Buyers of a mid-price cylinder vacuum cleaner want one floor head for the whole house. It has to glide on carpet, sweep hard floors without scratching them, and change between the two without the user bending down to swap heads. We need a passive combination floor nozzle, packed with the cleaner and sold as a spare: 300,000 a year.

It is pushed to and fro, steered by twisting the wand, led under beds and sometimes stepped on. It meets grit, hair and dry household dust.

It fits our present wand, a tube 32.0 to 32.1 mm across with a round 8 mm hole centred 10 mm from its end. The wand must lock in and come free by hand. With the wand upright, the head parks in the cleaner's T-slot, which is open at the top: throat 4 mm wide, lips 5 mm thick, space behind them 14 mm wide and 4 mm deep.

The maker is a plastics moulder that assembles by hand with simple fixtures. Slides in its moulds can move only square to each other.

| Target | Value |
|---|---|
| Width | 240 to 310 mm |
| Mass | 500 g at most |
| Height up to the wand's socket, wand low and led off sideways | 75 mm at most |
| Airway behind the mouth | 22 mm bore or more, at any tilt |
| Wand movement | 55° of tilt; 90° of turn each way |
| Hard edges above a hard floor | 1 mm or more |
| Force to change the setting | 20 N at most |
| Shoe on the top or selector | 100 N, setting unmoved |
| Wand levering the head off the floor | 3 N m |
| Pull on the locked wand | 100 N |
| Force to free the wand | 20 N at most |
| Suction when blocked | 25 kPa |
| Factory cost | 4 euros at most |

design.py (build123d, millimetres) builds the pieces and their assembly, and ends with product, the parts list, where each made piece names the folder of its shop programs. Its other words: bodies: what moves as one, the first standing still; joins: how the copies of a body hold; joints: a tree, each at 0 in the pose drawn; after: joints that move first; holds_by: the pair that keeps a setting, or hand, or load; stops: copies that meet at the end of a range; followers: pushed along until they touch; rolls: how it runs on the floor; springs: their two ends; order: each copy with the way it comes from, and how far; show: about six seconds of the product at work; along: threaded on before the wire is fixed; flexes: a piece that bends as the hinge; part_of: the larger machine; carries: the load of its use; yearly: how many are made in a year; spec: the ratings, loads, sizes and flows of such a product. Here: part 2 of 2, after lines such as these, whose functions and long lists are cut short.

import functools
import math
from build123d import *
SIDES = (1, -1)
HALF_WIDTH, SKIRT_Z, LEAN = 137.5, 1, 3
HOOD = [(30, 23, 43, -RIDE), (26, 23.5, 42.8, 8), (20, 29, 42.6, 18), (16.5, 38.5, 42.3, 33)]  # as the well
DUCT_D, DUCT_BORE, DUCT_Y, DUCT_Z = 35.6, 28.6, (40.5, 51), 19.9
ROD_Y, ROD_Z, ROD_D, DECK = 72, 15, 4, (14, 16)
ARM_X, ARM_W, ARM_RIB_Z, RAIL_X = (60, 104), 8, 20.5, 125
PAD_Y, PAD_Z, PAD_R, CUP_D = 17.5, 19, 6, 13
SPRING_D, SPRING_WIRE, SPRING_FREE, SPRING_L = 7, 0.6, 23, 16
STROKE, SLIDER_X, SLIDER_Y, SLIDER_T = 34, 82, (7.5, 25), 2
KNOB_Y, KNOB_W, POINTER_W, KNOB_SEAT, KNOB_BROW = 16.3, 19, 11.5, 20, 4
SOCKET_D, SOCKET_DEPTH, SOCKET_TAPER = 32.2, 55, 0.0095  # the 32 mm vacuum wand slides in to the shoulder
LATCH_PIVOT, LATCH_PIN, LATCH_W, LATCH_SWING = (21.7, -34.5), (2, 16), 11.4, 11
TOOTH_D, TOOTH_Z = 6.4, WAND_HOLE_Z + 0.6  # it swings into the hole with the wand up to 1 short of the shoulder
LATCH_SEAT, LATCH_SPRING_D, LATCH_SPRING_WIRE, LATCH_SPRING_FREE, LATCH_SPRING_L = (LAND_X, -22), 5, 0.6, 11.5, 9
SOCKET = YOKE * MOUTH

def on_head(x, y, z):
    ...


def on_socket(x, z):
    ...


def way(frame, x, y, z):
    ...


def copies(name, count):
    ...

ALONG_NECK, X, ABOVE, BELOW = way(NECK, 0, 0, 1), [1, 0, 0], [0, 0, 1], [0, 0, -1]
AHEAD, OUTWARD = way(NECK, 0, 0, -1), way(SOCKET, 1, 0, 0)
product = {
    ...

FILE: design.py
    "springs": [
        *[{"copy": copy, "from": ["head", on_head(side * ARM_X[0], PAD_Y, DECK[1] - SPRING_L)], "to": ["carrier", on_head(side * ARM_X[0], PAD_Y, DECK[1])]} for copy, side in zip(copies("Return spring", 2), SIDES)],
        {"copy": "Latch spring-1", "from": ["elbow", on_socket(*LATCH_SEAT)], "to": ["latch", on_socket(LATCH_SEAT[0] + LATCH_SPRING_L, LATCH_SEAT[1])]},
    ],

    "order": [
        {"put": ["Sole-1"]},
        {"put": copies("Thread lifter", 2), "from": BELOW, "travel": 10},
        {"group": "neck", "steps": [
            {"put": ["Spigot-1"]},
            {"put": ["Elbow-1"], "from": ALONG_NECK, "travel": 20},  # moulded on, not pushed on
            {"put": ["Latch spring-1"], "from": OUTWARD, "travel": 15},
            {"put": ["Latch-1"], "from": OUTWARD, "travel": 20},
            {"put": ["Latch pin-1"], "from": way(SOCKET, 0, 1, 0), "travel": 25},
            {"put": ["Latch cover-1"], "from": way(SOCKET, 1, 0, -0.4), "travel": 20},
            {"put": ["Yoke-1"], "from": AHEAD, "travel": 45},
            {"put": ["Swivel ring-1"], "from": AHEAD, "travel": 70},
            {"put": ["Hose-1"], "from": AHEAD, "travel": 85}]},
        {"put": ["@neck"], "from": ALONG_NECK, "travel": 85},
        # the tyres are moulded on, not pushed on
        {"group": "right wheel", "steps": [{"put": ["Wheel-1"]}, {"put": ["Tyre-1"], "from": X, "travel": 20}]},
        {"put": ["@right wheel"], "from": ABOVE, "travel": 40},
        {"group": "left wheel", "steps": [{"put": ["Wheel-2"]}, {"put": ["Tyre-2"], "from": X, "travel": 20}]},
        {"put": ["@left wheel"], "from": ABOVE, "travel": 40},
        {"put": ["Pivot pin-1"], "from": X, "travel": 45},
        {"put": ["Pivot pin-2"], "from": [-1, 0, 0], "travel": 45},
        {"put": copies("Return spring", 2), "from": ABOVE, "travel": 20},
        {"group": "brush", "steps": [{"put": ["Carrier-1"]}, {"put": copies("Bristle strip", 3) + copies("Lip", 2), "from": BELOW, "travel": 15}]},
        {"put": ["@brush"], "from": ABOVE, "travel": 40},
        {"put": ["Front strip-1"], "from": ABOVE, "travel": 25},
        {"group": "top", "steps": [
            {"put": ["Housing-1"]},
            {"put": ["Slider-1"], "from": BELOW, "travel": 30},
            {"put": ["Knob-1"], "from": ABOVE, "travel": 30},
            {"put": ["Knob screw-1"], "from": BELOW, "travel": 30}]},
        {"put": ["@top"], "from": ABOVE, "travel": 50},
        {"put": copies("Screw", 6), "from": BELOW, "travel": 45},
    ],
    "carries": [{"on": ["Housing-1"], "newtons": 100}],
    "spec": {
        "size": [2 * HALF_WIDTH, None, None], "grams": 420,
        # the air enters by the open channel and the hood, ahead of the first point
        "flows": [{"of": "air", "bar": -0.25, "in": on_head(0, HOOD[0][2] + 5, DUCT_Z), "out": on_socket(0, -SOCKET_DEPTH - 5), "bore": 24}],
        "work": [{"drive": "select", "by": "finger", "out": "brush", "travel": 4.2}],
        "loads": [
            {"joint": "tilt", "newton_metres": 3},  # the wand levers the head off the floor against its suction
            {"on": "Knob-1", "newtons": 100, "way": BELOW, "at": on_head(STROKE / 2, KNOB_Y, 35)},  # a foot on the knob
            {"on": "Latch-1", "newtons": 100, "way": way(SOCKET, 0, 0, 1), "at": on_socket(15.5, TOOTH_Z - TOOTH_D / 2)},
        ],
    },
    "show": [
        {"move": {"tilt": 35, "swivel": 90}, "seconds": 1.5},
        {"move": {"roll": 120}, "seconds": 1},
        {"move": {"select": STROKE}, "seconds": 1},
        {"move": {"roll": 0, "tilt": 55, "swivel": 140}, "seconds": 1.2},
        {"move": {"select": 0, "swivel": 90}, "seconds": 1},
        {"move": {"release": LATCH_SWING}, "seconds": 0.4},
        {"move": {"release": 0}, "seconds": 0.3},
        {"move": {"tilt": 0, "swivel": 0}, "seconds": 1.2},
    ],
}
